**Kick-off: seven-axis collaborative robot arm, 3 kg**

Our customer makes automation cells for small workshops and sells them through dealers. He wants an arm that loads machines and does light assembly beside people. Operators teach it by leading it by hand. He expects 100 a year.

**What it must do**
- Carry 3 kg at full reach, which is at least 650 mm from the shoulder axis to the tool face.
- Turn at least ±150° on roll axes and ±100° on pitch axes, at 100°/s or more.
- Return to a point within ±0.1 mm.
- Weigh no more than 20 kg.
- Hold its position when power fails, and meet ISO 10218-1.
- Leave 25 mm for a finger wherever links close on each other.
- Work indoors among dry chips and dust, with nothing outside that can snag.

**What it must fit**
- Bench: four M8 bolts on a 133 mm square and two 6 mm dowels 154 mm apart. The base has 200 × 200 mm, not counting the plugged cable.
- Cabinet: 48 V, 600 W, a CAN bus and two stop lines, through one M23 hybrid plug.
- Tools: ISO 9409-1-25-4-M4. Grippers need 24 V at 0.5 A and signals through an 8-pole M8 plug at the wrist.

**Service**
A dealer's fitter must reach any joint's electronics with hex keys, with the base still bolted down.

**Money and means**
The works cost should stay under €13,000 an arm. We are a contract machining shop with two fitters, who build one arm at a time. Tooling for the whole arm may cost €15,000 in total, jigs included.

# The design

## What the load asks of each joint

The worst steady case is the arm held out level. From the shoulder axis (J2) to the tool face I plan 314 + 304 + 136 = 754 mm. About 9.2 kg of arm hangs beyond J2, with its centre about 0.34 m out.

- J2: (3 × 0.754 + 9.2 × 0.34) × 9.81 = 53 N m
- J4: (3 × 0.440 + 4.6 × 0.23) × 9.81 = 23 N m
- J6: (3 × 0.136 + 1.2 × 0.09) × 9.81 = 5 N m

With the next joint bent, J3 and J5 see the same loads as J4 and J6. J1 stands upright and only accelerates. With about 3.4 kg m² at full reach, 120°/s in 0.2 s takes 36 N m, plus the rotor's share. J2 then needs about 89 N m while lifting.

## Four choices that set the layout

| Choice | Taken | Rejected | Why it loses |
|---|---|---|---|
| Pitch joint | One-sided: a block turns on the face of a cheek | Fork round the block | Its far arm covers the face through which output screws, harness and board are reached |
| Drives | Four sizes, smaller toward the tool | Largest size in all seven joints | Gears, motors and brakes gain 5 kg: about 22 kg in all, and 76 N m on J2's 67 |
| Shells | Milled from stock | Cast | Three cheeks, covers, blocks and lids are twelve shapes; at €2,000 a pattern that is €24,000 |
| Wiring | A drive board at each joint, on a common supply and bus | All drives in the cabinet | 24 leads would twist in J1, against three cables now |

Rolls and pitches alternate. Each cheek carries a pitch drive under a long cover. Each block carries a roll drive in its barrel.

## One hollow drive in four sizes

Two fitters can build and run in a joint on the bench if it is a closed module. From output to rear, each has an output shaft, a crossed roller bearing, a 100:1 strain-wave gear, a frameless motor, a brake, and encoder rings for motor and output. The gear has no backlash to spoil ±0.1 mm.

| Joints | Load, N m | Gear rated / peak | Motor × 100 × 0.75 | Brake × 100 | Bearing moment |
|---|---|---|---|---|---|
| J1, J2 | 53 | 67 / 157 | 68 | 130 | 330 |
| J3, J4 | 23 | 28 / 57 | 41 | 60 | 225 |
| J5, J6 | 5 | 16 / 37 | 24 | 30 | 160 |
| J7 | by tool | 5.4 / 19 | 9 | 14 | 95 |

J7's rating carries 3 kg at 180 mm off its axis. Held level with its payload, the arm loads each output bearing to less than a quarter of its moment. A jam at peak torque with the arm folded is to be tested.

At 120°/s the J2 motor turns at 2,000 rpm; 300 W at 0.9 N m allows 3,180. Before the motors' own losses, J2 and J4 lifting at full speed take 53 × 2.1 / 0.75 + 23 × 2.6 / 0.75 = 230 W of the cabinet's 600.

Eight M4 screws tie the large module into its link. At a low preload of 4.2 kN their friction holds 8 × 4.2 × 0.15 × 37.5 = 189 N m, above the peak. A dowel clocks the module.

## Joining the links

The outputs of J1, J3 and J5 each carry a cup, and the next link's collar drops over it. Twelve radial screws hold the collar. At the shoulder the peak puts 157 / 0.048 / 12 = 273 N on each M4. J2's peak tilts the collar too, with up to 2 × 157 / 0.048 / 12 = 545 N on one screw. Together that is 610 N, or 44 MPa on the collar's 3.5 mm wall, where 6061-T6 yields at 276. One screw is 10° out of step, so the link goes on one way only.

Turning seams are 0.6 mm wide. An acetal slide ring, pressed up by foam, closes each of the six from J1 to J6.

## Room for fingers, and the longer cheeks it takes

Each cheek link has a hump below its pitch axis, where the roll joint's spare cable lies. At ±110° the gap to the swinging block is 25 mm at J2 and J4, and 26 at J6.

The elbow hump also carries the hand-guiding button, 38 mm across and centred 72 mm up. The hump runs 8 mm past the button's head and ends at 99, which is 79 below the axis. The hub's radius of 47 leaves 32 mm, and 25 at the travel limit. With 300 mm from J2 to J4 and from J4 to J6, only 12 would be left at the elbow's limit and 22 at the wrist's, and both joints could crush a finger. So their cheeks are longer between hump and pitch axis: by 14 mm at the elbow, for 12 + 14 × cos 20° = 25 mm at ±110°, and by 4 at the wrist, for 22 + 4 × cos 20° = 26. That costs J2 about 1 N m.

No axis has a hard stop. A pin in J1's seam, 45 mm out, would take 157 / 0.045 = 3.5 kN, and a 0.6 mm seam has no room for such a pin. Controller and monitor on each board have their own read heads, and either one alone ends the torque and closes the brake.

## Pieces and how they are made

At 100 a year everything structural comes from bar, tube or plate, with drilling jigs as the main tooling.

| Pieces | Material | Process | What it asks of the shape |
|---|---|---|---|
| Cheeks, blocks | 6061-T6 | Milled in three set-ups | Pockets open to cover or lid, but for an undercut round the gear in each block; corners of 4.5 mm radius or more |
| Covers, lids, bridges, base plate | 6061-T6 | Milled from plate | Lids 2.5 mm thick, held on tape |
| Base foot, tube, head | 6061-T6 | Turned, then drilled or milled | Round fits; radial holes in jigs |
| Motor housings, front plates, encoder covers | 6061-T6 | Turned, drilled, slots milled | Steps reached from the two ends |
| Roll cups, output shafts | 7075-T6 | Turned, drilled | Spigots and pilots centre them |
| Rotor shafts | 42CrMo4 | Turned, flats milled, hardened, ground | Ground journals and seal tracks |
| Tool flange | 303 stainless | Turned, drilled | Standard face |
| Slide rings | Acetal | Laser-cut | Flat, 1.5 mm |
| Cable brackets | PA12 | Nylon powder printing | No tool for three an arm |
| Boards | FR4 | Etched, reflowed | All drive board sockets on the open face |

Gears, motors, brakes, encoders, ball bearings, seals, connectors and screws are bought. The gears come on their bearings with bores made to order, so they are not stock items.

## Three cables through six joints

Two power cores and a bus cable pass through the hollow shafts of J1 to J6. The smallest bore is 12 mm and a power plug is 11 across its corners, so each section is threaded with its plugs on.

A grommet grips the cores at one end of the drive, and a tie in the cheek holds them beyond the other end. Between the two they lie loose and coiled: at least 480 mm for a roll's 170° and 305 mm for a pitch's 110°. That is about 360° of twist a metre.

A tool board under the wrist's lid makes the gripper's 24 V and keeps tool faults off the arm's bus.

## Building it and opening it again

1. Build and run in seven modules.
2. Fit socket, head and J1 into the base tube, plug in the leads with this column held over the foot, then lower it and drive twelve screws.
3. For each limb, fit cup, cheek, pitch drive and block, thread the harness, add the roll drive and fit the boards.
4. Fit the tool flange, sweep all axes and close the covers.

Seven M2.5 screws open a cover and five M3 a lid. J1's board lies in the base, so the column and the arm on it must be lifted off the foot. Hands then work under a load that only people hold, as in step 2, so the base tube must get a screwed door above the foot, and the board a place behind it, where one fitter reaches it with the arm standing; room for fingers and plugs and the tube's stiffness have to be worked out. The model below has neither this door, nor the guards that button and tool socket need, nor the enabling device and emergency stop for hand guiding, and must not be released before all of them are in it.

## Check against the brief

| Target | Verdict |
|---|---|
| 3 kg at full reach | Met by rating: J2 53 of 67 N m, J4 23 of 28. A load centred 100 mm ahead of the flange adds 3 N m to each; J4's 26 of 28 is then to be confirmed by weighing the links |
| Reach 650 mm | Met: 754 |
| ±150° and ±100° | Met: ±170° and ±110° |
| 100°/s | Met by rating: 120 at the slowest axes |
| ±0.1 mm | To be tested. One encoder step (19 bit) is 0.009 mm at full reach; stiffness is unproven |
| 20 kg | To be weighed. I budgeted 15; the pieces add up to about 17 |
| Holds without power | Met by rating: brakes hold over twice the steady load |
| ISO 10218-1 | Missed for hand guiding, as its row below shows. The rest is to be assessed: the structure has two channels, but no performance level is worked out |
| 25 mm for fingers | Met up to the travel limits: 25 at J2 and J4, and 26 at J6. The limits are soft, and each degree of overrun takes 0.7 to 0.8 mm, so the angle at which the monitor must trip has to be worked out |
| Chips and dust | To be tested: J7 has no slide ring, and a 0.3 mm gap stands beside its bearing |
| Nothing to snag | Missed: at the wrist the tool socket stands 11 mm out, with the gripper's lead on it, and at the elbow the button stands 10. The arm's own cables all run inside. The button needs a sloping guard, for which the hump leaves only 6 mm a side, and the socket one that also covers an angled plug; the shape of both and how they are held have to be worked out. Will the customer accept the gripper's lead outside, since he wants its plug at the wrist? |
| Hand guiding | Missed: the button is one plain input at the elbow; ISO 10218-1 asks for an enabling device and an emergency stop near the tool, and both must be designed in, with their place and wiring still to be worked out. The guiding itself is to be tested: torque is estimated from current and gear wind-up, with no torque sensor |
| Bench pattern, 200 × 200 mm | Met: 170 × 180 over the socket |
| 48 V, 600 W | To be tested: all motors at full power would take 1,260 W, so the controller must share it out. Plug met: the M23 socket has four power poles, and five for CAN pair, two stop lines and release line |
| Tool face, gripper supply | Face met: four M4 on 25 mm, boss 31.5, recess 16. M8 socket met: eight poles for 24 V, ground, RS-485, two inputs and two outputs. 24 V at 0.5 A to be tested |
| Hex keys, base bolted down | Met for the boards of J2 to J7. Missed at J1, with twelve screws and two people to lift. Reaching the roll drives' read heads in place is to be tested |
| €13,000; €15,000 tooling | Not costed. Smaller drives toward the tool serve the first; machined shells and printed brackets serve the second |
| 100 a year, two fitters | To be timed on the first arms: two a week leave five fitter-days for each |

design.py (build123d, millimetres) builds the pieces and their assembly, and ends with product, the parts list, where each made piece names the folder of its shop programs. Its other words: bodies: what moves as one, the first standing still; joins: how the copies of a body hold; joints: a tree, each at 0 in the pose drawn; couples: gears, screws, belts and cables; cables: drawn only; order: each copy with the way it comes from, and how far; show: about six seconds of the product at work; stands: false if it is held, hung or bolted down; mounted: what a wall, door or bench holds; yearly: how many are made in a year; spec: the ratings, loads, sizes and flows of such a product; drives: what moves each axis; tools: tool points with their payload; unit: two parts of one bought reducer or screw. Part 1 of 3:

FILE: design.py
"""Seven-axis collaborative arm, 3 kg, in milled aluminium shells.

Four rolls alternate with three one-sided pitches. A cheek link (1, 3, 5) holds a pitch drive under a long cover;
a block link (2, 4, 6) holds a roll drive in its barrel. Every drive is a hollow module with a strain-wave gear.
"""

import math
from types import SimpleNamespace as Sizes

from build123d import *


# ---------------------------------------------------------------- general sizes
SEAM = 0.6  # between links that turn on each other
PLAY = 0.04  # of pilots and bonded seats, off the shaft
BEARING_PRESS, BEARING_SLIP = 0.01, 0.02  # on the rotor's ground journals (k5); off the output tube
END_PLAY = 0.1  # of a piece shut in between two faces that must not bear on it
LEAD_IN = 0.5
EDGE = 0.3
WALL = 3
RIM_WALL = 2.5  # beside covers and lids
LIP, LIP_PLAY = 1.5, 0.15  # locating lip of covers and lids
BOSS = 4.2  # radius round a rim screw
SUNK = 0.2  # countersunk heads below the surface
WIPER, SLIDE_RING, WIPER_GROOVE = 2, (2, 1.5), (2.4, 2.3)  # a seam's foam cord, squeezed by 30%; width and height of the slide ring on it, and of their groove
METRIC = {  # pitch, clearance hole, cap head across, key
    2: (0.4, 2.4, 3.8, 1.5), 2.5: (0.45, 2.9, 4.5, 2), 3: (0.5, 3.4, 5.5, 2.5),
    4: (0.7, 4.5, 7, 3), 5: (0.8, 5.5, 8.5, 4), 8: (1.25, 9, 13, 6),
}
BOLT, FOOT_SCREW, TUBE_SCREW = (8, 16), (4, 12), (4, 8)  # thread and length
COVER_SCREW, LID_SCREW, BOARD_SCREW, SPACER_SCREW = (2.5, 8), (3, 8), (2.5, 6), (2.5, 20)
BRACKET_SCREW, TOOL_BOARD_SCREW = (2.5, 25), (2.5, 12)

# ---------------------------------------------------------------- axes, from the arm standing straight up
AXES = ["J1 base", "J2 shoulder", "J3 upper arm", "J4 elbow", "J5 forearm", "J6 wrist", "J7 tool"]
POSE = [-20, -45, 51, -43.7, -47, -68.5, 0]
LIMITS = [170, 110, 170, 110, 170, 110, 175]
RATIO = 100
PAYLOAD = 3

# ---------------------------------------------------------------- drive modules
SPIGOT = 1.5  # pilots of the front plate
PLATE_POCKET, PLATE_POCKET_WALL = 5, 2.5  # lightens the front plate
BEARING_WIDTH, SHIM = 4, 0.5
REAR_WALL, REAR_SPIGOT = 5.5, 1.8
FLAT, FLAT_PLAY = 0.7, 0.3  # depth of the driving flats in the hubs on the rotor shaft; their play across both, off the shaft
DOWEL_PLAY = 0.1  # of the output dowel in the output shaft's disc, which its spigots centre
NOSE_SEAL_WALL, NOSE_SEAL_WIDTH = 2.5, 3  # of the gear's inner seal, which runs on the rotor shaft's nose
LIP_PRESS = 0.35  # how far a seal's free lip stands inside its shaft
NOSE_RAMP, NOSE_RAMP_ANGLE = 2 * LIP_PRESS, 20  # the nose's end starts inside the free lip, and opens it
PILOT_DEPTH, PILOT_LONG = 2.5, 2.2  # of the recesses in gear and driven piece; of the output shaft's spigots in them
GEAR_CORD, GEAR_GROOVE = 1, (1.3, 0.8)  # O-ring behind the gear; width and depth of its groove
BRAKE_PLATE, BRAKE_DISC, BRAKE_REBATE = 2, 1.5, 1.5  # the encoder cover is centred on the rebate
SHAFT_END, RING_WEB, RING_SEAT, RING_FACE, HEAD_FACE, COVER_FLOOR, COVER_PLATE, COVER_LONG = 1, 2, 3, 5, 5.5, 6.5, 8, 11.5  # behind the brake
RING_HUB, RING_GAP = 3, 0.75  # of the motor ring, inside the brake; between the two rings
RING_PRESS = 0.035  # by which the output encoder ring's seat stands over the ring's H6 bore
MOTOR_RING_PRESS = 0.05  # the same for the motor's ring, whose aluminium hub grows more than the warm steel shaft
RING_STEP = 0.5  # by which the motor ring's bore is under the journal, so that the rear bearing passes its seat
HEAD_ANGLES, HEAD_ARC = [30, 150], 110  # one read head for each safety channel
HEAD_SOCKET, HEAD_WINDOW = (6, 2.9, 4.3), (9, 3.3)  # JST SH socket on a head's back; its window in the encoder cover
STEP = 0.4  # of the shoulders that stop the output ring and the rear grommet
BRAKE_ANGLES = [90, 210, 330]
MOTOR_LEAD_ANGLE, BRAKE_LEAD_ANGLE = 0, 180
THIN_LEAD = 1.5  # two cores of 0.76 to a GH plug, or up to four of 0.6 to an SH plug
TOOL_BUS_LEAD = 1.9  # four cores of 0.76
SLEEVE_WALL, SLEEVE_OUT, RUBBER_PRESS = 0.5, 2, 0.1  # silicone sleeves where a lead passes metal
BUSH_WALL, BUSH_LONG, BUSH_HEAD, GROMMET_LONG = 1, 6, (1.6, 4.5), 5  # in the ends of the output tube; the head is so much wider, and so long
BUSH_FINGER, BUSH_SLOT, BARB, BARB_AT = 3, 0.6, 0.35, 4.8  # a bush's two fingers; their barbs stand so far over the bore, and catch so far into it
BARB_GROOVE, BARB_PLAY = (1.5, 0.45), 0.2  # width and depth of the barbs' groove in the tube; its play behind them
REAR_GROMMET, REAR_GROMMET_GAP = 3.5, 0.5  # in the encoder cover
SLIT = 0.2  # of bushes and grommets, which are closed round the threaded harness
PITCH_CLOCK = 180  # turns a pitch drive's leads to the sides on which its board has their sockets


def drive(**given):
    """A module's sizes. Its z runs toward the output, from the joint between gear and front plate."""
    g = Sizes(**given)
    g.top = g.spline + g.race
    g.ring = g.top + g.stand
    g.face = g.ring + g.disc
    g.back = -g.plate - g.housing
    g.brake_back = g.back - g.brake_long
    g.end = g.brake_back - COVER_LONG
    g.tail = g.end - (REAR_GROMMET + REAR_GROMMET_GAP) * g.harness
    g.stator_long = g.housing - 8
    g.stator_mid = -g.plate - 2 - g.stator_long / 2
    g.rotor_seat, g.nose, g.shaft_bore = g.shaft + 3, g.shaft - 2, g.shaft - 4
    g.nose_end, g.shaft_end = g.cup + NOSE_SEAL_WIDTH + 1, g.brake_back - SHAFT_END
    g.nose_tip, g.ramp = g.nose - 2 * NOSE_RAMP, g.nose_end - NOSE_RAMP / math.tan(math.radians(NOSE_RAMP_ANGLE))
    g.ring_bore, g.journal_end = g.shaft - RING_STEP, g.brake_back + RING_HUB + LEAD_IN
    g.journal, g.seal = g.shaft + BEARING_PRESS, g.plate - 2
    g.wiper_radius = g.outside / 2 + WIPER_GROOVE[0]
    g.brake_circle = g.brake - 2 * g.brake_screw
    g.encoder_room = g.brake_circle - METRIC[g.brake_screw][1] - 1.8
    g.lead_radius = (g.brake + g.lead) / 2 + 0.8
    g.cover_boss = g.tube_bearing + 3
    g.encoder_radius = (g.cover_boss + HEAD_WINDOW[1]) / 2 + 0.1
    g.tie_reach = g.tie - g.top - g.plate - g.rim
    g.gear_ring = g.gear_pilot + 2
    g.gear_angles, g.short_angles, g.output_angles = ([360 * k / count for k in range(count)] for count in (g.screws, g.shorts, g.out_screws))
    g.tie_angles = [angle for angle in g.gear_angles if angle not in g.short_angles]
    return g


# Size 25 is a long-cup set (CSF-25-100-2A: 85 x 34, twelve M4 on 75); 20, 17 and 14 are short-cup sets (CSD). rated and peak are those sets' own.
# Each comes built onto its crossed roller bearing, greased and sealed, with the bores and the short sets' screw circles made to order.
# rollers: pitch diameter and half diagonal; tilt: the static moment in N m that the bearing bears
SIZE_25 = drive(
    size=25, kind="long cup", outside=85, race_d=85, output_d=60, flex=63, gear_pilot=64.5, spline=10, race=31.5, stand=2.5, cup=34, rollers=(60, 3.2), tilt=330,
    screw=4, screws=12, shorts=4, circle=75, tie=90, short=55, dowel=4, dowel_long=10, key_angle=180,
    out_screw=5, out_screws=10, out_long=14, out_circle=44, disc=2, web=5, pilot=34, tube=20, bore=17, tube_bearing=27, harness=True, shaft=25, bearing=32,
    stator=68, stator_bore=41, stack=16, plate=6, housing=34, rim=34, body=85, brake=56, brake_long=13, brake_screw=2.5, brake_bolt=25,
    lead=3.5, rated=67, peak=157, speed=120, watts=300, torque=0.9, holds=1.3, gear_g=(180, 545, 175, 65, 175), motor_g=330, brake_g=160)
SIZE_20 = drive(
    size=20, kind="short cup", outside=70, race_d=70, output_d=50, flex=50, gear_pilot=53, spline=9, race=16, stand=2, cup=14, rollers=(50, 2.8), tilt=225,
    screw=3, screws=12, shorts=4, circle=64, tie=65, short=40, dowel=3, dowel_long=10, key_angle=180,
    out_screw=4, out_screws=8, out_long=14, out_circle=38, disc=2, web=6, pilot=28, tube=17, bore=14, tube_bearing=23, harness=True, shaft=25, bearing=32,
    stator=58, stator_bore=37, stack=12, plate=6, housing=28, rim=28, body=70, brake=48, brake_long=12, brake_screw=2.5, brake_bolt=25,
    lead=3, rated=28, peak=57, speed=150, watts=200, torque=0.55, holds=0.6, gear_g=(120, 205, 150, 20, 65), motor_g=190, brake_g=120)
SIZE_17 = drive(
    size=17, kind="short cup", outside=62, race_d=62, output_d=42.5, flex=43, gear_pilot=46, spline=8, race=12, stand=2, cup=12, rollers=(42.5, 2.5), tilt=160,
    screw=3, screws=10, shorts=2, circle=56, tie=55, short=35, dowel=3, dowel_long=10, key_angle=180,
    out_screw=4, out_screws=6, out_long=14, out_circle=30, disc=2, web=6, pilot=22, tube=15, bore=12, tube_bearing=21, harness=True, shaft=20, bearing=27,
    stator=50, stator_bore=31, stack=8, plate=6, housing=24, rim=24, body=62, brake=42, brake_long=12, brake_screw=2.5, brake_bolt=25,
    lead=2.5, rated=16, peak=37, speed=180, watts=100, torque=0.32, holds=0.3, gear_g=(90, 130, 85, 15, 45), motor_g=90, brake_g=85)
SIZE_14 = drive(
    size=14, kind="short cup", outside=56, race_d=60, output_d=44, flex=36, gear_pilot=39, spline=6, race=8, stand=4, cup=9, rollers=(38, 2.1), tilt=95,
    screw=2.5, screws=8, shorts=2, circle=50.5, tie=30, short=25, dowel=2, dowel_long=6, key_angle=157.5,
    out_screw=2.5, out_screws=6, out_long=6, out_circle=37, disc=1, web=2, pilot=20, tube=12, bore=9, tube_bearing=18, harness=False, shaft=17, bearing=23,
    stator=38, stator_bore=25, stack=7, plate=5, housing=19, rim=6.5, body=44, brake=35, brake_long=8, brake_screw=2, brake_bolt=20,
    lead=2, rated=5.4, peak=19, speed=180, watts=60, torque=0.12, holds=0.14, gear_g=(60, 100, 75, 9, 18), motor_g=55, brake_g=35)
DRIVES = [SIZE_25, SIZE_25, SIZE_20, SIZE_20, SIZE_17, SIZE_17, SIZE_14]

# ---------------------------------------------------------------- base
PLATE_SIDE, PLATE_THICK, PLATE_CORNER = 170, 8, 10
BOLT_SQUARE = 133
PLATE_FLOOR, PLATE_RELIEF, PLATE_WELL = 5.5, (74, 126, 2), 36
PLATE_DOWEL, PLATE_DOWEL_AT = 6, 77
BASE_D, BASE_HIGH = 150, 177
BASE_BORE, FOOT_BORE, FOOT_UPPER_BORE, FOOT_WAIST = 144, 128, 134.5, 138.5
BASE_OFFSET = 16  # J1 stands behind the middle of the base
J1_LIFT = -10  # its long gear is sunk into the head
HEAD_FLANGE, HEAD_PLUG, HEAD_LONG, HEAD_ROOF, HEAD_WALL = 2.5, 52, 62, 3.5, 5.5
FOOT_TOP, FOOT_ANGLES = 70.5, [22.5 + 45 * k for k in range(8)]
FOOT_RELIEF, HEAD_RELIEF = (18.5, 44), (136, 159)
FOOT_RINGS, HEAD_RINGS = [(49, 30), (65, 0)], [(131, 30), (164, 0)]  # height and first angle of six radial screws
INLET_HIGH, INLET_ANGLE, INLET_SEAT = 92, 75, 73.7
INLET_SOCKET = Sizes(thread=20, pitch=1.5, reach=14, collar=26, flats=24, nose=23, high=22)  # M23 hybrid socket
INLET_NUT = (24, 3)  # across flats, thick
SPACER_LONG, BASE_BOARD_EDGE = 14, 14

# ---------------------------------------------------------------- links: a cheek and the block that turns on it
RACE_GAP = 0.3  # between the wrist's barrel and J7's outer ring, so that the module seats on its socket's shoulder alone
SHOULDER = Sizes(
    radius=53, waist=(49, 78), foot=(52.5, 156), inner=20, seam=75, rise=192, crown=19, bevel=19, end_bevel=12,
    collar=51.5, flare=(50, 78), hump=(35, 26, 108), hump_corner=25, collar_rings=[(7, 0), (22, 30)], collar_screw=(4, 8), collar_wall=3.5, neck_room=(91, 54),
    cover_screws=(5, 52), screw_inset=6, block_waist=(47.5, 75), block_end=(48.5, 119), back=52, reach=136,
    barrel=43, barrel_long=41, bump=27.5, bump_end=79, side_screws=(-6, 42),
    below=SIZE_25, below_lift=J1_LIFT, pitch=SIZE_25, gear_at=-12, socket_floor=12, roll=SIZE_20, lift=3, board_at=84)
ELBOW = Sizes(
    radius=47, waist=(43.5, 86), foot=(45.5, 150), inner=10, seam=53, rise=178, crown=21, bevel=14, end_bevel=9,
    collar=43, flare=(34, 60), hump=(25, 39, 99), hump_corner=16, collar_rings=[(7, 0), (20, 30)], collar_screw=(3, 6), collar_wall=2.5, neck_room=(58, 47),
    cover_screws=(0, 54), screw_inset=5.5, block_waist=(43.5, 78), block_end=(45.5, 116), back=50, reach=139,
    barrel=39.5, barrel_long=38, bump=24.5, bump_end=85, side_screws=(5, 39),
    below=SIZE_20, below_lift=SHOULDER.lift, pitch=SIZE_20, gear_at=0, socket_floor=10, roll=SIZE_17, lift=6, board_at=70)
WRIST = Sizes(
    radius=40, waist=(36.5, 67), foot=(40.5, 135), inner=9.5, seam=52, rise=165, crown=21, bevel=13, end_bevel=8,
    collar=39.5, flare=(34, 52), hump=(32, 25, 92), hump_corner=10, collar_rings=[(7, 30), (19, 0)], collar_screw=(3, 6), collar_wall=2.5, neck_room=(62, 41),
    cover_screws=(1, 45), screw_inset=5.5, block_waist=(34, 62), block_end=(37, 92), back=41, reach=112,
    barrel=32.5, barrel_long=36, bump=21, bump_end=60, side_screws=(2.5, 27.5),
    below=SIZE_17, below_lift=ELBOW.lift, pitch=SIZE_17, gear_at=-4, socket_floor=10, roll=SIZE_14, lift=RACE_GAP - SIZE_14.spline, board_at=70)
LIMBS = [SHOULDER, ELBOW, WRIST]
CHEEK_CORNER, COVER_CORNER, BLOCK_CORNER = 3, 7, 8
HUMP_EDGE, BLOCK_EDGE, COVER_EDGE, BARREL_EDGE, BUMP_EDGE, BLEND = 7, 6, 4, 4, 5, 3.2
COLLAR_KEY = 10  # degrees by which each collar's second screw is out of step, so that a link goes on one way only
BUMP_WALL = 2
CUP_LAND, SOCKET_SEAT, RELIEF_CORNER = 7, 3, 25.5
GROOVE_BACKING = 1.5  # of the cheek, beside the wiper's groove
COVER_ROOF, COVER_SEAT = 2, 2.5
COVER_BORE = 5
HUMP_WALL = 3.5
LID_THICK, LID_RECESS, LID_EDGE, LID_INSET, LID_SCREW_AT = 2.5, 1, 0.8, 5, 15
FLOOR_CORNER, RIM_CORNER, POCKET_CORNER, DEEP_CORNER = 4.5, 5.5, 6.5, 10.5  # left by the cutters
BRIDGE_THICK, BRIDGE_LEG, BRIDGE_BEAM, BRIDGE_DIP = 6, 8, 7.5, 2
BUTTON_HIGH, BUTTON_HOLE, BUTTON_D, BUTTON_OUT, BUTTON_IN = 72, 22.3, 38, 10, 18  # 22 mm panel hole to IEC 60947-5-1

# ---------------------------------------------------------------- tool flange, ISO 9409-1-25-4-M4
FLANGE_STEP, FLANGE_HIGH, FLANGE_BOSS = 5, 10.5, 31.5
FLANGE_CIRCLE, FLANGE_RECESS, FLANGE_RECESS_DEEP, FLANGE_PIN = 25, 16, 4, 4
FLANGE_THREAD_DEEP, FLANGE_COUNTERBORE = 6, 5.3
TOOL_SOCKET = Sizes(thread=8, pitch=0.5, reach=7, collar=11, flats=10, nose=8, high=11)  # M8 socket to IEC 61076-2-104 in the wrist's lid
TOOL_SOCKET_AT, TOOL_SOCKET_BOSS = 80, 16

# ---------------------------------------------------------------- drive board
BOARD_WIDE, BOARD_LONG, BOARD_THICK, BOARD_CORNER = 46, 52, 1.6, 3
BOARD_HOLE_X, BOARD_HOLE_Y, BOARD_HOLE = 19.5, (4, 40), 2.7
BOARD_PAD, BOARD_ROOM = 3.2, 11
POWER_POLES, POWER_HIGH, SIGNAL_HIGH = 5, 4.2, 3.7  # pitch of an XT30 plug; heights of the leads over the board's underside
POWER_IN, POWER_OUT, POWER_PLUG = -9, 13.8, 11  # middles of the two supply sockets; how far a supply or motor plug stands out
NEAR, LEFT, RIGHT = (0, -1), (-1, 0), (1, 0)
SOCKETS = {  # all on the face toward the cover or lid. Where each lead leaves its socket: x, y, z on the board, and which way
    "minus in": (POWER_IN - POWER_POLES / 2, 2.5, POWER_HIGH, NEAR), "plus in": (POWER_IN + POWER_POLES / 2, 2.5, POWER_HIGH, NEAR),
    "minus out": (14, POWER_OUT + POWER_POLES / 2, POWER_HIGH, RIGHT), "plus out": (14, POWER_OUT - POWER_POLES / 2, POWER_HIGH, RIGHT),
    "bus in": (10.9, -1, SIGNAL_HIGH, NEAR), "bus out": (24, 24.5, SIGNAL_HIGH, RIGHT),
    "motor": (-12, 29.3, POWER_HIGH, LEFT), "head A": (-24, 11.2, SIGNAL_HIGH, LEFT), "head B": (-24, 19.7, SIGNAL_HIGH, LEFT),
    "brake": (24, 33.5, SIGNAL_HIGH, RIGHT), "button": (1.9, -1, SIGNAL_HIGH, NEAR),
}

# ---------------------------------------------------------------- tool board, about the axis of J6 under the wrist's lid
TOOL_BOARD_RADIUS, TOOL_BOARD_SPAN, TOOL_BOARD_HOLE, TOOL_SPACER_LONG = 33, (8, 28), (20, 21.5), 6
TOOL_BOARD_SOCKETS = {name: (x, TOOL_BOARD_SPAN[0] - 1, SIGNAL_HIGH, NEAR) for name, x in (("supply", -25.5), ("bus", -17), ("tool", 20))}

# ---------------------------------------------------------------- harness and its bracket on each cheek's board
HARNESS = {"minus": (2.2, -2.7, "black"), "plus": (2.2, 0, "red"), "bus": (2.5, 2.8, "grey")}  # diameter, place beside the axis, colour
ROLL_COIL, PITCH_COIL = (14, 4.25, 3), (22, 1.25, 4)  # radius, turns and pitch of the slack that takes a joint's twist
BRACKET_HIGH, BRACKET_DECK, BRACKET_POST = 19, 3, 6
TONGUE, TONGUE_END, PITCH_TONGUE = (8, 2), 2, (8, 16)  # section of the tongues that the cores are tied to; their barbed ends; x and y of the pitch joint's tie
ROLL_TONGUE = (-24.5, 5)  # y and z of the roll joint's tie
TIE, TIE_HEAD, TIED = (2.5, 1), (4.5, 3.5), 2.5  # section of a cable tie; its head; height of the cores under it
BEND = 3.1  # radius, in diameters

UP = (Align.CENTER, Align.CENTER, Align.MIN)
DOWN = (Align.CENTER, Align.CENTER, Align.MAX)
FLIP = Rot(180, 0, 0)
TO_BLOCK = Rot(-90, 0, 0)  # z along a pitch axis, from the cheek to the block
TO_COVER = Rot(90, 0, 0)


# ================================================================ sketches and holes
def profile(*corners):
    """Half section of a round piece: corners (diameter, z), or (diameter, z, chamfer)."""
    points = []
    for before, (d, z, *size), after in zip([corners[-1], *corners], corners, [*corners[1:], corners[0]]):
        at = Vector(d / 2, 0, z)
        points += [at + (Vector(other[0] / 2, 0, other[1]) - at).normalized() * size[0] for other in (before, after)] if size else [at]
    return Face(Wire.make_polygon(points))


def band(inside, outside, z0, z1, edge=EDGE):
    """Half section of a plain ring."""
    return profile((inside, z0, edge), (outside, z0, edge), (outside, z1, edge), (inside, z1, edge))


def circle_of(diameter, angles, z=0):
    return [Rot(0, 0, a) * Pos(diameter / 2, 0, z) for a in angles]


def radial(radius, z, first, count=6):
    """Places round a cylinder, each with its z pointing outward."""
    return [Rot(0, 0, first + 360 / count * k) * Pos(radius, 0, z) * Rot(0, 90, 0) for k in range(count)]


def plain(places, d, depth, **more):
    """A row of holes; each place has its z pointing out of the metal."""
    return Sizes(**{"places": list(places), "d": d, "depth": depth, "pitch": 0, "blind": False, "reamed": False, "sink": 0, "recess": None, **more})


def clearance(places, screw, depth, **more):
    return plain(places, METRIC[screw][1], depth, **more)


def countersunk(places, screw, depth):
    return clearance(places, screw, depth, sink=2.24 * screw + 2 * SUNK)


def tapped(places, screw, reach, blind=True, pitch=None):
    """Threads for a screw that goes in by reach; a blind one runs 1.6 pitches further."""
    pitch = pitch or METRIC[screw][0]
    return plain(places, screw, reach + 1.6 * pitch * blind, pitch=pitch, blind=blind)


def dowelled(places, g, reach):
    """Reamed holes for a dowel that goes in by reach."""
    return plain(places, g.dowel, reach + 1, reamed=True, blind=True)


def drill(rows):
    """Cuts rows of holes into the part being built."""
    for row in rows:
        r = row.d / 2
        with Locations(*row.places):
            Cylinder(r, row.depth, align=DOWN, mode=Mode.SUBTRACT)
            if row.pitch and row.blind:
                Cylinder(r - row.pitch / 2, row.depth + 1.6 * row.pitch, align=DOWN, mode=Mode.SUBTRACT)
            if row.sink:
                with Locations((0, 0, 0.5)):
                    Cone(r / 2, row.sink / 2 + 0.5, row.sink / 2 + 0.5 - r / 2, align=DOWN, mode=Mode.SUBTRACT)
            if row.recess:
                Cylinder(row.recess[0] / 2, row.recess[1], align=DOWN, mode=Mode.SUBTRACT)


def paddle(radius, waist, end, corner, inset=0, end_inset=None):
    """Outline of a cheek or block: round about the pitch axis, drawn in to a waist, and square at the far end (+y)."""
    (narrow, at), (wide, long) = waist, end
    first, second = sweeps(radius, waist, end)
    r, long = radius - inset, long - (inset if end_inset is None else end_inset)
    tangent = (r * (narrow + first) / (radius + first), r * at / (radius + first))
    with BuildSketch() as sketch:
        with BuildLine():
            ThreePointArc((-tangent[0], tangent[1]), (0, -r), tangent)
            for side in (1, -1):
                on = lambda y: (side * half_width(radius, waist, end, y, inset), y)
                ThreePointArc((side * tangent[0], tangent[1]), on(at / 2), on(at))
                ThreePointArc(on(at), on((at + long) / 2), on(long))
            Line(on(long), (-on(long)[0], long))
        make_face()
        fillet(sketch.vertices().group_by(Axis.Y)[-1], corner)
    return sketch.face() if sketch.face().normal_at().Z > 0 else -sketch.face()


def sweeps(radius, waist, end):
    """Radii of the hollow flanks before and after the waist."""
    (narrow, at), (wide, long) = waist, end
    return (at**2 + narrow**2 - radius**2) / (2 * (radius - narrow)), ((long - at) ** 2 + (wide - narrow) ** 2) / (2 * (wide - narrow))


def half_width(radius, waist, end, y, inset=0):
    sweep = sweeps(radius, waist, end)[y > waist[1]]
    return waist[0] + sweep - math.sqrt((sweep + inset) ** 2 - (y - waist[1]) ** 2)


def grown(face, amount):
    return Face(face.outer_wire().offset_2d(amount))


def milled(face, corner):
    """The outline with all its corners as round as a cutter leaves them."""
    return grown(grown(face, -corner), corner)


def across(y, face):
    """An outline in (x, z) of a link, laid at that y."""
    return Plane((0, y, 0), x_dir=(1, 0, 0), z_dir=(0, -1, 0)).location * face


def slab(face, y0, y1, mode=Mode.ADD):
    """Extrudes an outline across a link from y0 to y1."""
    extrude(across(y0, face), amount=y1 - y0, dir=(0, 1, 0), mode=mode)


def wiper_groove(g, z):
    """Half section of the groove round a module's socket."""
    (wide, deep), radius = WIPER_GROOVE, g.wiper_radius
    return profile((2 * radius - wide, z), (2 * radius + wide, z), (2 * radius + wide, z - deep), (2 * radius - wide, z - deep))


def lead_in(d, z, *below):
    """Half section of a bore that opens at z with a chamfer; below: its corners further down."""
    return profile((0, z), (d + 2 * LEAD_IN, z), (d, z - LEAD_IN), *below, (0, below[-1][1]))


# ================================================================ drive module: made pieces
def front_plate_holes(g):
    return [clearance(circle_of(g.circle, g.gear_angles), g.screw, g.plate)]


def front_plate_pocket(g):
    """Inner and outer diameter."""
    return g.bearing + 2 * PLATE_POCKET_WALL, g.stator - 2 * PLATE_POCKET_WALL


def front_plate_body(g):
    rear, seat = -g.plate - SPIGOT, -g.plate - SPIGOT + BEARING_WIDTH
    with BuildPart() as part:
        revolve(profile(
            (g.bearing, SPIGOT, EDGE), (g.gear_pilot - PLAY, SPIGOT, EDGE), (g.gear_pilot - PLAY, 0), (g.outside - PLAY, 0, EDGE),
            (g.outside - PLAY, -g.plate, EDGE), (g.stator - PLAY, -g.plate), (g.stator - PLAY, rear, EDGE), (g.bearing, rear, EDGE),
            (g.bearing, seat), (g.bearing - 2, seat), (g.bearing - 2, SPIGOT - g.seal), (g.bearing, SPIGOT - g.seal)))
    return part.part


def make_front_plate(g):
    """Centres gear and motor on each other; holds the lip seal and the front rotor bearing."""
    rear, body = -g.plate - SPIGOT, front_plate_body(g)
    with BuildPart() as part:
        add(body)
        revolve(band(*front_plate_pocket(g), rear, rear + PLATE_POCKET, 0), mode=Mode.SUBTRACT)
        drill(front_plate_holes(g))
    return part.part


def key_place(g, z=0):
    """The dowel between motor housing and socket, which clocks the module and backs up the tie screws' friction."""
    return circle_of(g.circle, [g.key_angle], -g.plate - g.rim + z)


def motor_housing_holes(g):
    short_reach = g.short - g.top - g.plate
    return [
        clearance(circle_of(g.circle, g.tie_angles, -g.plate), g.screw, g.rim),
        tapped(circle_of(g.circle, g.short_angles, -g.plate), g.screw, short_reach if g.rim == g.housing else g.rim, blind=g.rim == g.housing),
        tapped([p * FLIP for p in circle_of(g.brake_circle, BRAKE_ANGLES, g.back)], g.brake_screw, REAR_WALL, blind=False),
        dowelled([p * FLIP for p in key_place(g)], g, g.dowel_long / 2),
    ]


def lead_slot(g):
    """The motor lead's way through the housing's floor."""
    with BuildSketch(Plane.XY.offset(g.back)) as slot:
        SlotArc(Rot(0, 0, MOTOR_LEAD_ANGLE) * Edge.make_line((g.lead_radius - 3, 0), (g.lead_radius, 0)), g.lead + 2 * SLEEVE_WALL + PLAY)
    return slot.sketch.face()


def lead_slot_deep(g):
    """To just past the stator's shoulder."""
    return g.stator_mid - g.stack / 2 + 0.5 - g.back


def make_motor_housing(g):
    """A cup for the stator, with the rear rotor bearing in its floor and a spigot for the brake."""
    floor, shoulder, rear = g.back + REAR_WALL, g.stator_mid - g.stack / 2, g.back - REAR_SPIGOT
    seat = floor - BEARING_WIDTH - SHIM
    flank = [(g.outside - PLAY, -g.plate - g.rim, EDGE), (g.body, -g.plate - g.rim), (g.body, g.back, LEAD_IN)] if g.rim < g.housing else [(g.outside - PLAY, g.back, LEAD_IN)]
    with BuildPart() as part:
        revolve(profile(
            (g.stator, -g.plate, EDGE), (g.outside - PLAY, -g.plate, EDGE), *flank, (g.bearing + 2 - PLAY, g.back), (g.bearing + 2 - PLAY, rear, EDGE),
            (g.bearing - 2.6, rear), (g.bearing - 2.6, seat), (g.bearing, seat), (g.bearing, floor, EDGE),
            (g.stator - 2.5, floor), (g.stator - 2.5, shoulder), (g.stator, shoulder)))
        extrude(lead_slot(g), amount=lead_slot_deep(g), dir=(0, 0, 1), mode=Mode.SUBTRACT)
        drill(motor_housing_holes(g))
    return part.part


def rotor_flats(g):
    """From and to, along the shaft, of the flats for the wave generator and for brake disc and encoder ring."""
    return [(SPIGOT + 0.7, g.spline), (g.shaft_end, g.back - 1)]


def across_flats(g):
    """Of the rotor shaft. Its hubs are centred by the ground round between the flats."""
    return g.shaft - 2 * FLAT - FLAT_PLAY


def make_rotor_shaft(g):
    """Hollow shaft with a seat and collar for the magnet ring between its two bearing shoulders; its nose enters the gear's inner seal by a ramp."""
    front, rear, collar = -g.plate - SPIGOT, g.back + REAR_WALL, g.stator_mid - g.stack / 2 - 0.5
    seat, ring_seat = g.rotor_seat - PLAY, g.ring_bore + MOTOR_RING_PRESS
    with BuildPart() as part:
        revolve(profile(
            (g.shaft_bore, g.nose_end), (g.nose_tip, g.nose_end), (g.nose, g.ramp), (g.nose, g.spline), (g.journal, g.spline, EDGE), (g.journal, front),
            (seat, front, EDGE), (seat, collar), (seat + 2, collar), (seat + 2, collar - 1), (seat, collar - 1), (seat, rear, EDGE),
            (g.journal, rear), (g.journal, g.journal_end + LEAD_IN), (ring_seat, g.journal_end), (ring_seat, g.shaft_end, EDGE), (g.shaft_bore, g.shaft_end, EDGE)))
        for z0, z1 in rotor_flats(g):
            with Locations([(0, side * (across_flats(g) / 2 + 1), z0) for side in (1, -1)]):
                Box(g.shaft, 2, z1 - z0, align=UP, mode=Mode.SUBTRACT)
    return part.part


def dowel_place(g, z):
    """Between the first two output screws."""
    return circle_of(g.out_circle, [g.output_angles[1] / 2], z)


def dowel_reach(g):
    """Of the output dowel, into the gear and into the driven piece."""
    return (g.dowel_long - g.disc) / 2


def output_holes(g, z, depth, play=0):
    """For the output screws and their dowel, through a web whose top is at z."""
    return [clearance(circle_of(g.out_circle, g.output_angles, z), g.out_screw, depth), plain(dowel_place(g, z), g.dowel + play, depth, reamed=True)]


def output_shaft_holes(g):
    return output_holes(g, g.face, g.disc, DOWEL_PLAY)


def barb_groove(g):
    """Its diameter, and how far its two flanks lie from the tube's end."""
    (wide, deep), near = BARB_GROOVE, BARB_AT - BARB_PLAY
    return g.bore + 2 * deep, near, near + wide


def make_output_shaft(g):
    """The output screws clamp its disc between gear and driven piece, which its spigots centre; its tube has a raised seat and a collar for the output encoder ring.
    The harness bush snaps into a groove in either end: the front one in a roll joint, the rear one in a pitch joint."""
    front, rear, spigot = g.face + PILOT_LONG, g.ring - PILOT_LONG, g.pilot - PLAY
    tube, collar, seat = g.tube - BEARING_SLIP, g.tube + 2 * STEP, g.brake_back - RING_SEAT
    ring_seat, ring_face = g.tube + RING_PRESS, g.brake_back - RING_FACE
    groove, near, far = barb_groove(g)
    with BuildPart() as part:
        revolve(profile(
            (g.bore, front, LEAD_IN), (spigot, front, EDGE), (spigot, g.face), (g.output_d, g.face), (g.output_d, g.ring), (spigot, g.ring), (spigot, rear, EDGE),
            (tube, rear), (tube, seat + 2), (collar, seat + 1), (collar, seat), (ring_seat, seat), (ring_seat, ring_face), (tube, ring_face - EDGE),
            (tube, g.end, EDGE), (g.bore, g.end, LEAD_IN)))
        if g.harness:
            with Locations((0, 0, front - far), (0, 0, g.end + near)):
                Cylinder(groove / 2, far - near, align=UP, mode=Mode.SUBTRACT)
        drill(output_shaft_holes(g))
    return part.part


def encoder_cover_holes(g):
    return [clearance([p * FLIP for p in circle_of(g.brake_circle, BRAKE_ANGLES, g.brake_back - COVER_PLATE)], g.brake_screw, COVER_PLATE + BRAKE_REBATE)]


def head_windows(g):
    """The read heads' sockets stand through the cover's floor, and are plugged from outside."""
    with BuildSketch(Plane.XY.offset(g.brake_back - COVER_PLATE)) as windows:
        with Locations(circle_of(2 * g.encoder_radius, HEAD_ANGLES)):
            SlotOverall(*HEAD_WINDOW, rotation=90)
    return windows.sketch.faces()


def brake_notch(g):
    """Open to the rim, so that the brake's lead is laid in with its plug on."""
    with BuildSketch(Plane.XY.offset(g.brake_back - COVER_PLATE)) as notch:
        SlotArc(Rot(0, 0, BRAKE_LEAD_ANGLE) * Edge.make_line((g.brake_circle / 2, 0), (g.brake / 2, 0)), THIN_LEAD + 2 * SLEEVE_WALL + PLAY)
    return notch.sketch.face()


def rear_grommet_seat(g):
    return g.tube_bearing + 2 * STEP


def encoder_cover_body(g):
    z, boss, bonded, seat = g.brake_back, g.cover_boss, g.tube_bearing + PLAY, g.end + BEARING_WIDTH
    grip, stop = rear_grommet_seat(g), g.end - REAR_GROMMET_GAP
    mouth = [(grip, g.tail, EDGE), (grip, stop), (bonded, stop)] if g.harness else [(bonded, g.tail, EDGE)]
    with BuildPart() as part:
        revolve(profile(
            (g.encoder_room, z + BRAKE_REBATE, EDGE), (g.brake, z + BRAKE_REBATE, EDGE), (g.brake, z - COVER_PLATE, EDGE), (boss, z - COVER_PLATE), (boss, g.tail, EDGE),
            *mouth, (bonded, seat), (g.tube_bearing - 2, seat), (g.tube_bearing - 2, z - COVER_FLOOR), (g.encoder_room, z - COVER_FLOOR)))
    return part.part


def make_encoder_cover(g):
    """Centred on the brake; shields the encoder rings, and carries the read heads, the output tube's rear bearing and a roll joint's grommet."""
    body = encoder_cover_body(g)
    with BuildPart() as part:
        add(body)
        extrude([*head_windows(g), brake_notch(g)], amount=COVER_PLATE + BRAKE_REBATE, dir=(0, 0, 1), mode=Mode.SUBTRACT)
        drill(encoder_cover_holes(g))
    return part.part


def collar_places(s, radius, lift=0):
    """Two staggered rings of six, each given by its height and first angle."""
    places = [place for z, first in s.collar_rings for place in radial(radius, z - lift, first)]
    return [Rot(0, 0, COLLAR_KEY * (k == 1)) * place for k, place in enumerate(places)]


def roll_cup_holes(s):
    g, outside = s.below, s.collar - s.collar_wall
    return [
        *output_holes(g, g.face + g.web, g.web),
        tapped(collar_places(s, outside, s.below_lift), s.collar_screw[0], outside - g.outside / 2, blind=False),
    ]


def make_roll_cup(s):
    """Lies on a roll gear's output and reaches down round it, with a land for each ring of the collar's screws; its rim runs on the slide ring."""
    g, outside, rim = s.below, 2 * (s.collar - s.collar_wall) - PLAY, SEAM - s.below_lift
    (low, high), waist, half = (z - s.below_lift for z, _ in s.collar_rings), g.outside + 5, CUP_LAND / 2
    reliefs = [corner for z0, z1 in ((g.face - 2, high + half), (high - half, low + half)) for corner in ((outside, z0), (waist, z0), (waist, z1), (outside, z1, LEAD_IN))]
    with BuildPart() as part:
        revolve(profile(
            (g.bore + 2, g.face + g.web, LEAD_IN), (outside, g.face + g.web, LEAD_IN), *reliefs,
            (outside, rim, EDGE), (g.outside + 1.2, rim, EDGE), (g.outside + 1.2, g.face), (g.pilot, g.face, EDGE), (g.pilot, g.face + PILOT_DEPTH), (g.bore + 2, g.face + PILOT_DEPTH)))
        drill(roll_cup_holes(s))
    return part.part


def tool_flange_holes():
    g = SIZE_14
    top, step = g.face + FLANGE_HIGH, g.face + FLANGE_STEP
    return [
        clearance(circle_of(g.out_circle, g.output_angles, step), g.out_screw, FLANGE_STEP, recess=(FLANGE_COUNTERBORE, FLANGE_STEP - g.web)),
        tapped(circle_of(FLANGE_CIRCLE, [45, 135, 225, 315], top), 4, FLANGE_THREAD_DEEP),
        plain(circle_of(FLANGE_CIRCLE, [90], top), FLANGE_PIN, 5, reamed=True, blind=True),
        dowelled([p * FLIP for p in dowel_place(g, g.face)], g, dowel_reach(g)),
    ]


def make_tool_flange():
    g = SIZE_14
    top, step = g.face + FLANGE_HIGH, g.face + FLANGE_STEP
    with BuildPart() as part:
        revolve(profile(
            (0, top - FLANGE_RECESS_DEEP), (FLANGE_RECESS, top - FLANGE_RECESS_DEEP), (FLANGE_RECESS, top, EDGE), (FLANGE_BOSS, top, LEAD_IN), (FLANGE_BOSS, step),
            (g.output_d, step, LEAD_IN), (g.output_d, g.face, EDGE), (g.pilot, g.face, EDGE), (g.pilot, g.face + PILOT_DEPTH), (0, g.face + PILOT_DEPTH)))
        drill(tool_flange_holes())
    return part.part


# ================================================================ drive module: bought units
def make_circular_spline(g):
    """Without its teeth"""
    wide, deep = GEAR_GROOVE
    with BuildPart() as part:
        revolve(profile(
            (g.gear_pilot, 0, EDGE), (g.gear_ring, 0), (g.gear_ring, deep), (g.gear_ring + 2 * wide, deep), (g.gear_ring + 2 * wide, 0), (g.outside - PLAY, 0, EDGE),
            (g.outside - PLAY, g.spline, EDGE), (g.flex + 0.2, g.spline), (g.flex + 0.2, SPIGOT + 0.2), (g.gear_pilot, SPIGOT + 0.2)))
        drill([clearance(circle_of(g.circle, g.gear_angles, g.spline), g.screw, g.spline)])
    return part.part


def make_bearing_outer_ring(g):
    """Reaches over the cup to the rollers."""
    (pitch, half), z = g.rollers, (g.cup + g.top) / 2
    bore = pitch + 0.4
    with BuildPart() as part:
        revolve(profile(
            (g.flex + 2, g.spline), (g.race_d - PLAY, g.spline, EDGE), (g.race_d - PLAY, g.top, LEAD_IN), (bore, g.top),
            (bore, z + half - 0.15), (pitch + 2 * half + 0.1, z), (bore, z - half + 0.15), (bore, g.cup), (g.flex + 2, g.cup)))
        drill([clearance(circle_of(g.circle, g.gear_angles, g.top), g.screw, g.race)])
    return part.part


def output_threads(g):
    return plain(circle_of(g.out_circle, g.output_angles, g.ring), g.out_screw, g.out_long - g.web - g.disc + 1.6 * METRIC[g.out_screw][0])


def make_bearing_inner_ring(g):
    """Its row of crossed rollers is a ridge"""
    (pitch, half), z = g.rollers, (g.cup + g.top) / 2
    seal, lip = g.nose + 2 * NOSE_SEAL_WALL, g.cup + NOSE_SEAL_WIDTH
    head = [(pitch, g.top + EDGE), (g.output_d, g.top + EDGE)] if g.output_d > pitch else []
    with BuildPart() as part:
        revolve(profile(
            (seal, g.cup), (pitch, g.cup), (pitch, z - half), (pitch + 2 * half, z), (pitch, z + half), *head, (g.output_d, g.ring, EDGE),
            (g.pilot, g.ring, EDGE), (g.pilot, g.ring - PILOT_DEPTH), (g.nose + 1, g.ring - PILOT_DEPTH), (g.nose + 1, lip), (seal, lip)))
        drill([output_threads(g), plain(dowel_place(g, g.ring), g.dowel, dowel_reach(g))])
    return part.part


def make_flexspline(g):
    bore, boss = g.nose + 1, g.nose + 12
    with BuildPart() as part:
        revolve(profile(
            (g.flex, SPIGOT + 0.5), (g.flex, g.cup - 0.5, 0.8), (boss, g.cup - 0.5), (boss, g.cup), (bore, g.cup), (bore, g.cup - 2),
            (boss, g.cup - 2), (boss, g.cup - 1.1), (g.flex - 1.2, g.cup - 1.1, 0.5), (g.flex - 1.2, SPIGOT + 0.5)))
    return part.part


def flatted_bore(g, z0, z1, bore=None):
    """Cuts the bore that fits the rotor shaft's two flats; it slides on the journal unless another size is given."""
    with BuildSketch(Plane.XY.offset(z0), mode=Mode.PRIVATE) as outline:
        Circle((bore or g.shaft + PLAY) / 2)
        Rectangle(2 * g.shaft, across_flats(g) + FLAT_PLAY, mode=Mode.INTERSECT)
    extrude(outline.sketch, amount=z1 - z0, mode=Mode.SUBTRACT)


def make_wave_generator(g):
    """The oval cam and its flexible ball bearing, drawn round"""
    (z0, z1), outside = rotor_flats(g)[0], g.flex - 1.3
    with BuildPart() as part:
        revolve(profile(
            (0, z0), (outside - 8, z0), (outside - 8, z0 + 1), (outside - 3, z0 + 1), (outside - 3, z0), (outside, z0, EDGE), (outside, z1, EDGE),
            (outside - 3, z1), (outside - 3, z1 - 1), (outside - 8, z1 - 1), (outside - 8, z1), (0, z1)))
        flatted_bore(g, z0, z1)
    return part.part


def make_stator(g):
    """Lamination stack with potted end turns."""
    stack, turns, z = g.stack / 2, g.stator_long / 2, g.stator_mid
    with BuildPart() as part:
        revolve(band(g.stator_bore, g.stator - PLAY, z - stack, z + stack))
        revolve(band(g.stator_bore + 2, g.stator - 4, z - turns, z + turns, 1))
    return part.part


def make_magnet_ring(g):
    with BuildPart() as part:
        revolve(band(g.rotor_seat, g.stator_bore - 1, g.stator_mid - g.stack / 2 - 0.5, g.stator_mid + g.stack / 2 + 0.5))
    return part.part


def make_ball_inner(bore, outside):
    """Inner ring of a thin ball bearing; its row of balls is a ridge"""
    land, mid, w = bore + (outside - bore) * 0.35, BEARING_WIDTH / 2, BEARING_WIDTH
    with BuildPart() as part:
        revolve(profile((bore, 0, EDGE), (land, 0), (land, mid - 0.9), (outside - 1.3, mid - 0.3), (outside - 1.3, mid + 0.3), (land, mid + 0.9), (land, w), (bore, w, EDGE)))
    return part.part


def make_ball_outer(bore, outside):
    land, mid, w = outside - (outside - bore) * 0.35, BEARING_WIDTH / 2, BEARING_WIDTH
    with BuildPart() as part:
        revolve(profile((land, 0), (outside, 0, EDGE), (outside, w, EDGE), (land, w), (land, mid + 0.65), (outside - 1.25, mid + 0.33), (outside - 1.25, mid - 0.33), (land, mid - 0.65)))
    return part.part


def make_bearing_shim(g):
    """Picked to leave the rotor 0.02 of end play between the shoulders of front plate and housing, which take the wave generator's thrust either way."""
    z = g.back + REAR_WALL - BEARING_WIDTH
    with BuildPart() as part:
        revolve(band(g.bearing - 2.8, g.bearing - 0.2, z - SHIM, z, 0.05))
    return part.part


def seal_section(shaft, outside, heel, mouth):
    """Half section of a shaft seal that is open toward the grease at z = mouth."""
    way, lip = math.copysign(1, mouth - heel), shaft - 2 * LIP_PRESS
    return profile(
        (shaft + 1.5, heel), (outside, heel, EDGE), (outside, mouth), (outside - 2, mouth), (outside - 2, heel + way),
        (shaft + 2.5, heel + way), (shaft + 1.5, mouth - way / 2), (lip, mouth - way / 2), (lip, mouth - way))


def make_lip_seal(g):
    """Keeps the gear's grease from the motor."""
    with BuildPart() as part:
        revolve(seal_section(g.shaft, g.bearing, SPIGOT - g.seal, SPIGOT))
    return part.part


def make_nose_seal(g):
    """Keeps the gear's grease out of the rotor's bore, and so from encoders, brake and harness."""
    with BuildPart() as part:
        revolve(seal_section(g.nose, g.nose + 2 * NOSE_SEAL_WALL, g.cup + NOSE_SEAL_WIDTH, g.cup))
    return part.part


def make_o_ring(bore, cord):
    with BuildPart() as part:
        Torus((bore + cord) / 2, cord / 2)
    return part.part


def make_brake_body(g):
    """End plate, armature, springs and coil as one body"""
    room, bore, spigot, rebate = g.brake - 4 * g.brake_screw + 1, g.shaft + 3.5, g.encoder_room - PLAY, g.brake_back + BRAKE_REBATE
    plate, armature = g.back - BRAKE_PLATE + 0.05, g.back - BRAKE_PLATE - BRAKE_DISC - 0.05
    with BuildPart() as part:
        revolve(profile(
            (g.bearing + 2, g.back, EDGE), (g.brake, g.back, EDGE), (g.brake, rebate, EDGE), (spigot, rebate), (spigot, g.brake_back, EDGE),
            (bore, g.brake_back), (bore, armature), (room, armature), (room, plate), (g.bearing + 2, plate)))
        drill([clearance(circle_of(g.brake_circle, BRAKE_ANGLES, g.back), g.brake_screw, g.brake_long)])
    return part.part


def make_brake_disc(g):
    z = g.back - BRAKE_PLATE - BRAKE_DISC
    with BuildPart() as part:
        with Locations((0, 0, z)):
            Cylinder((g.brake - 4 * g.brake_screw) / 2, BRAKE_DISC, align=UP)
        flatted_bore(g, z, g.back)
    return part.part


def make_motor_ring(g):
    """Its hub is pressed onto the rotor shaft's ground seat until its lip meets the shaft's end."""
    z, hub, lip = g.brake_back, g.shaft + 2.5, g.shaft_bore + 1
    inside, outside = (g.tube + g.encoder_room) / 2 + RING_GAP, g.encoder_room - 1.5
    with BuildPart() as part:
        revolve(profile(
            (lip, z + RING_HUB), (hub, z + RING_HUB, EDGE), (hub, z - 0.5), (outside, z - 0.5, EDGE), (outside, z - RING_FACE, EDGE),
            (inside, z - RING_FACE), (inside, z - RING_WEB), (lip, z - RING_WEB)))
        flatted_bore(g, g.shaft_end, z + RING_HUB, g.ring_bore)
    return part.part


def make_output_ring(g):
    """Pressed onto its seat on the output tube, up to the collar."""
    with BuildPart() as part:
        revolve(band(g.tube, (g.tube + g.encoder_room) / 2 - RING_GAP, g.brake_back - RING_FACE, g.brake_back - RING_SEAT, 0.2))
    return part.part


def make_read_head(g):
    """A sector about +x that reads both rings, with a four-pole socket on its back."""
    (wide, thick, high), back = HEAD_SOCKET, g.brake_back - COVER_FLOOR
    with BuildPart() as part:
        revolve(Rot(0, 0, -HEAD_ARC / 2) * band(g.tube + 1.5, g.encoder_room - 0.2, back, g.brake_back - HEAD_FACE, 0), revolution_arc=HEAD_ARC)
        with Locations((g.encoder_radius, 0, back)):
            Box(thick, wide, high, align=DOWN)
    return part.part


def make_sleeve(bore, outside, z0, z1):
    with BuildPart() as part:
        revolve(band(bore, outside, z0, z1, 0.1))
    return part.part


def make_motor_sleeve(g):
    return make_sleeve(g.lead, g.lead + 2 * SLEEVE_WALL, g.back - SOCKET_SEAT - SLEEVE_OUT, g.back + REAR_WALL)


def make_brake_sleeve():
    """z = 0 is the encoder cover's back."""
    return make_sleeve(THIN_LEAD, THIN_LEAD + 2 * SLEEVE_WALL, -SLEEVE_OUT, COVER_PLATE + BRAKE_REBATE)

def make_harness_bush(g):
    """Snapped into that mouth of the tube in which the harness lies loose; z = 0 is the tube's end."""
    (wider, head), bore = BUSH_HEAD, g.bore - 2 * BUSH_WALL
    shank = g.bore - PLAY
    with BuildPart() as part:
        revolve(profile((bore, -BUSH_LONG, EDGE), (shank - EDGE, -BUSH_LONG), (g.bore + 2 * BARB, -BARB_AT), (bore, -BARB_AT)))
        Box(2 * g.bore, BUSH_FINGER, BUSH_LONG, align=DOWN, mode=Mode.INTERSECT)
        revolve(profile((bore, -BUSH_LONG, EDGE), (shank, -BUSH_LONG, EDGE), (shank, 0), (g.bore + wider, 0), (g.bore + wider, head, EDGE), (bore, head, 1.2)))
        with GridLocations(0, BUSH_FINGER + BUSH_SLOT, 1, 2):
            Box(2 * g.bore, BUSH_SLOT, BUSH_LONG, align=DOWN, mode=Mode.SUBTRACT)
        Box(SLIT, g.bore, 3 * BUSH_LONG, align=(Align.CENTER, Align.MIN, Align.CENTER), mode=Mode.SUBTRACT)
    return part.part


def make_grommet(seat, z, long):
    """Grips the harness at one end of a drive; it is slit through its three holes."""
    with BuildPart() as part:
        with BuildSketch(Plane.XY.offset(z)):
            Circle(seat / 2 + RUBBER_PRESS)
            for d, aside, _ in HARNESS.values():
                with Locations((aside, 0)):
                    Circle(d / 2, mode=Mode.SUBTRACT)
                    Rectangle(seat, SLIT, align=(Align.MIN, Align.CENTER), mode=Mode.SUBTRACT)
        extrude(amount=long)
    return part.part


def grommet_back(g):
    return g.face + PILOT_LONG - LEAD_IN - GROMMET_LONG


def make_harness_grommet(g):
    return make_grommet(g.bore, grommet_back(g), GROMMET_LONG)


def make_rear_grommet(g):
    return make_grommet(rear_grommet_seat(g), g.tail, REAR_GROMMET)


# ================================================================ base
def base_screws(rings, radius):
    return [place for z, first in rings for place in radial(radius, z, first)]


def inlet_place(radius):
    return radial(radius, INLET_HIGH, INLET_ANGLE, 1)


BOLT_PLACES = [Pos(x * BOLT_SQUARE / 2, y * BOLT_SQUARE / 2, PLATE_THICK) for x in (-1, 1) for y in (-1, 1)]
FOOT_CIRCLE = (BASE_BORE + FOOT_BORE) / 2
BASE_BOARD = Pos(0, BASE_BOARD_EDGE, PLATE_FLOOR + SPACER_LONG) * Rot(0, 0, 180)
BOARD_HOLES = [Pos(side * BOARD_HOLE_X, y) for y in BOARD_HOLE_Y for side in (-1, 1)]
SPACER_PLACES = [Pos((BASE_BOARD * hole).position.X, (BASE_BOARD * hole).position.Y, PLATE_FLOOR) for hole in BOARD_HOLES]


def base_plate_holes():
    return [
        clearance(BOLT_PLACES, 8, PLATE_THICK),
        tapped(SPACER_PLACES, 2.5, PLATE_FLOOR, blind=False),
        countersunk([p * FLIP for p in circle_of(FOOT_CIRCLE, FOOT_ANGLES)], FOOT_SCREW[0], PLATE_FLOOR),
        plain([Pos(side * PLATE_DOWEL_AT, 0) * FLIP for side in (-1, 1)], PLATE_DOWEL, 4.5, reamed=True, blind=True),
    ]


def make_base_plate():
    with BuildPart() as part:
        with BuildSketch():
            RectangleRounded(PLATE_SIDE, PLATE_SIDE, PLATE_CORNER)
        extrude(amount=PLATE_THICK)
        chamfer(part.edges().group_by(Axis.Z)[-1], LEAD_IN)
        revolve(lead_in(BASE_BORE, PLATE_THICK, (BASE_BORE, PLATE_FLOOR)), mode=Mode.SUBTRACT)  # seat of the foot
        revolve(band(*PLATE_RELIEF, PLATE_FLOOR, 0), mode=Mode.SUBTRACT)
        revolve(band(0, PLATE_WELL, PLATE_RELIEF[2], PLATE_FLOOR, 0), mode=Mode.SUBTRACT)
        drill(base_plate_holes())
    return part.part


def base_foot_holes():
    wall = (BASE_BORE - FOOT_UPPER_BORE) / 2 + 1.5
    return [
        tapped([p * FLIP for p in circle_of(FOOT_CIRCLE, FOOT_ANGLES, PLATE_FLOOR)], FOOT_SCREW[0], FOOT_SCREW[1] + SUNK - PLATE_FLOOR),
        tapped(base_screws(FOOT_RINGS, BASE_BORE / 2), TUBE_SCREW[0], wall, blind=False),
    ]


def make_base_foot():
    """A ring on the plate that takes the tube's two lower rings of screws"""
    outside, (low, high) = BASE_BORE - 2 * PLAY, FOOT_RELIEF
    with BuildPart() as part:
        revolve(profile(
            (FOOT_BORE, PLATE_FLOOR, LEAD_IN), (outside, PLATE_FLOOR, LEAD_IN), (outside, low), (FOOT_WAIST, low), (FOOT_WAIST, high), (outside, high),
            (outside, FOOT_TOP, 1), (FOOT_UPPER_BORE, FOOT_TOP, LEAD_IN), (FOOT_UPPER_BORE, low - 2), (FOOT_BORE, low - 2)))
        drill(base_foot_holes())
    return part.part


def base_tube_holes():
    wall = (BASE_D - BASE_BORE) / 2 + 1
    return [
        countersunk(base_screws(FOOT_RINGS + HEAD_RINGS, BASE_D / 2), TUBE_SCREW[0], wall),
        plain(inlet_place(BASE_D / 2), INLET_SOCKET.thread + 0.5, wall + 0.5, recess=(INLET_SOCKET.collar + 1, BASE_D / 2 - INLET_SEAT)),
    ]


def make_base_tube():
    with BuildPart() as part:
        revolve(profile((BASE_BORE, PLATE_THICK, LEAD_IN), (BASE_D, PLATE_THICK, EDGE), (BASE_D, BASE_HIGH - HEAD_FLANGE), (BASE_BORE, BASE_HIGH - HEAD_FLANGE, LEAD_IN)))
        drill(base_tube_holes())
    return part.part


def socket(g, mouth, end):
    """Half section of the bore that takes a module whose z is mouth at the opening; the brake's room runs on to end."""
    shoulder = -g.plate - g.rim
    body = [(g.body + 1, shoulder), (g.body + 1, g.back - 0.5), (g.brake + 1.5, g.back - 0.5)] if g.rim < g.housing else [(g.brake + 1.5, shoulder)]
    return lead_in(g.outside, mouth, (g.outside, shoulder), *body, (g.brake + 1.5, end))


def socket_holes(g, at, floor):
    """Threads for the tie screws, the dowel's hole, and the way for the motor's lead through a floor that thick."""
    return [
        tapped([at * p for p in circle_of(g.circle, g.tie_angles, -g.plate - g.rim)], g.screw, g.tie_reach),
        dowelled([at * p for p in key_place(g)], g, g.dowel_long / 2),
        plain([at * p for p in circle_of(2 * g.lead_radius, [MOTOR_LEAD_ANGLE], g.back)], g.lead + 2.5, floor),
    ]


def floor_pocket(g, room, clock=0):
    """Lightens a socket's floor from behind, and leaves a rib for each tie screw and the dowel."""
    with BuildSketch() as pocket:
        add(room)
        for angle in (*g.tie_angles, g.key_angle):
            SlotArc(Rot(0, 0, angle + clock) * Edge.make_line((g.circle / 2, 0), (g.circle, 0)), 2 * g.screw + 1, mode=Mode.SUBTRACT)
    return milled(pocket.face(), FLOOR_CORNER)


J1_SEAM = Pos(0, BASE_OFFSET, BASE_HIGH)
J1_PLACE = J1_SEAM * Pos(0, 0, J1_LIFT)


def base_head_holes():
    return [tapped(base_screws(HEAD_RINGS, BASE_BORE / 2), TUBE_SCREW[0], HEAD_WALL + 1.3), *socket_holes(SIZE_25, J1_PLACE, HEAD_LONG + J1_LIFT + SIZE_25.back)]


def head_hollow():
    with BuildSketch() as hollow:
        Circle(BASE_BORE / 2 - HEAD_WALL)
        with Locations((0, BASE_OFFSET)):
            Circle(SIZE_25.outside / 2 + WALL, mode=Mode.SUBTRACT)
            Rectangle(2 * POCKET_CORNER, BASE_D, align=(Align.CENTER, Align.MIN), mode=Mode.SUBTRACT)
    return milled(hollow.face(), POCKET_CORNER)


def head_floor():
    return Pos(0, BASE_OFFSET) * floor_pocket(SIZE_25, Face(Wire.make_circle(SIZE_25.outside / 2 + WALL + 2)))


def head_body():
    """A flanged plug with a waist, stepped down below to the boss round J1's socket."""
    plug, bottom, under, (low, high) = BASE_BORE - 2 * PLAY, BASE_HIGH - HEAD_LONG, BASE_HIGH - HEAD_FLANGE, HEAD_RELIEF
    waist, boss, rim = BASE_BORE - 2 * HEAD_WALL + 4, SIZE_25.outside + 2 * (BASE_OFFSET + WALL), BASE_HIGH - HEAD_PLUG
    with BuildPart() as part:
        revolve(profile(
            (0, bottom), (boss, bottom), (boss, rim), (plug, rim, 1), (plug, low), (waist, low), (waist, high), (plug, high), (plug, under),
            (BASE_D, under), (BASE_D, BASE_HIGH, 1), (0, BASE_HIGH)))
    return part.part


def make_base_head():
    """Closes the tube and holds J1; hollowed from below."""
    bottom, body = BASE_HIGH - HEAD_LONG, head_body()
    with BuildPart() as part:
        add(body)
        for section in (socket(SIZE_25, -J1_LIFT, -HEAD_LONG), wiper_groove(SIZE_25, -J1_LIFT)):
            add(J1_PLACE * Solid.revolve(section, 360, Axis.Z), mode=Mode.SUBTRACT)
        for outline, deep in ((head_hollow(), HEAD_LONG - HEAD_ROOF), (head_floor(), HEAD_LONG + J1_LIFT + SIZE_25.back - SOCKET_SEAT)):
            extrude(Pos(0, 0, bottom) * outline, amount=deep, dir=(0, 0, 1), mode=Mode.SUBTRACT)
        drill(base_head_holes())
    return part.part


# ================================================================ cheek links: origin on the roll seam, z up to the pitch axis, cheek toward -y
def cheek_outline(s, corner=CHEEK_CORNER, inset=0, end_inset=None):
    return Pos(0, s.rise) * Rot(0, 0, 180) * paddle(s.radius, s.waist, s.foot, corner, inset, end_inset)


def cover_screw_spots(s):
    """(x, z): one at the crown, then three down each flank."""
    first, step = s.cover_screws
    flank = lambda y: half_width(s.radius, s.waist, s.foot, y, s.screw_inset)
    return [(0, s.rise + s.radius - s.screw_inset)] + [(side * flank(first + k * step), s.rise - first - k * step) for k in range(3) for side in (-1, 1)]
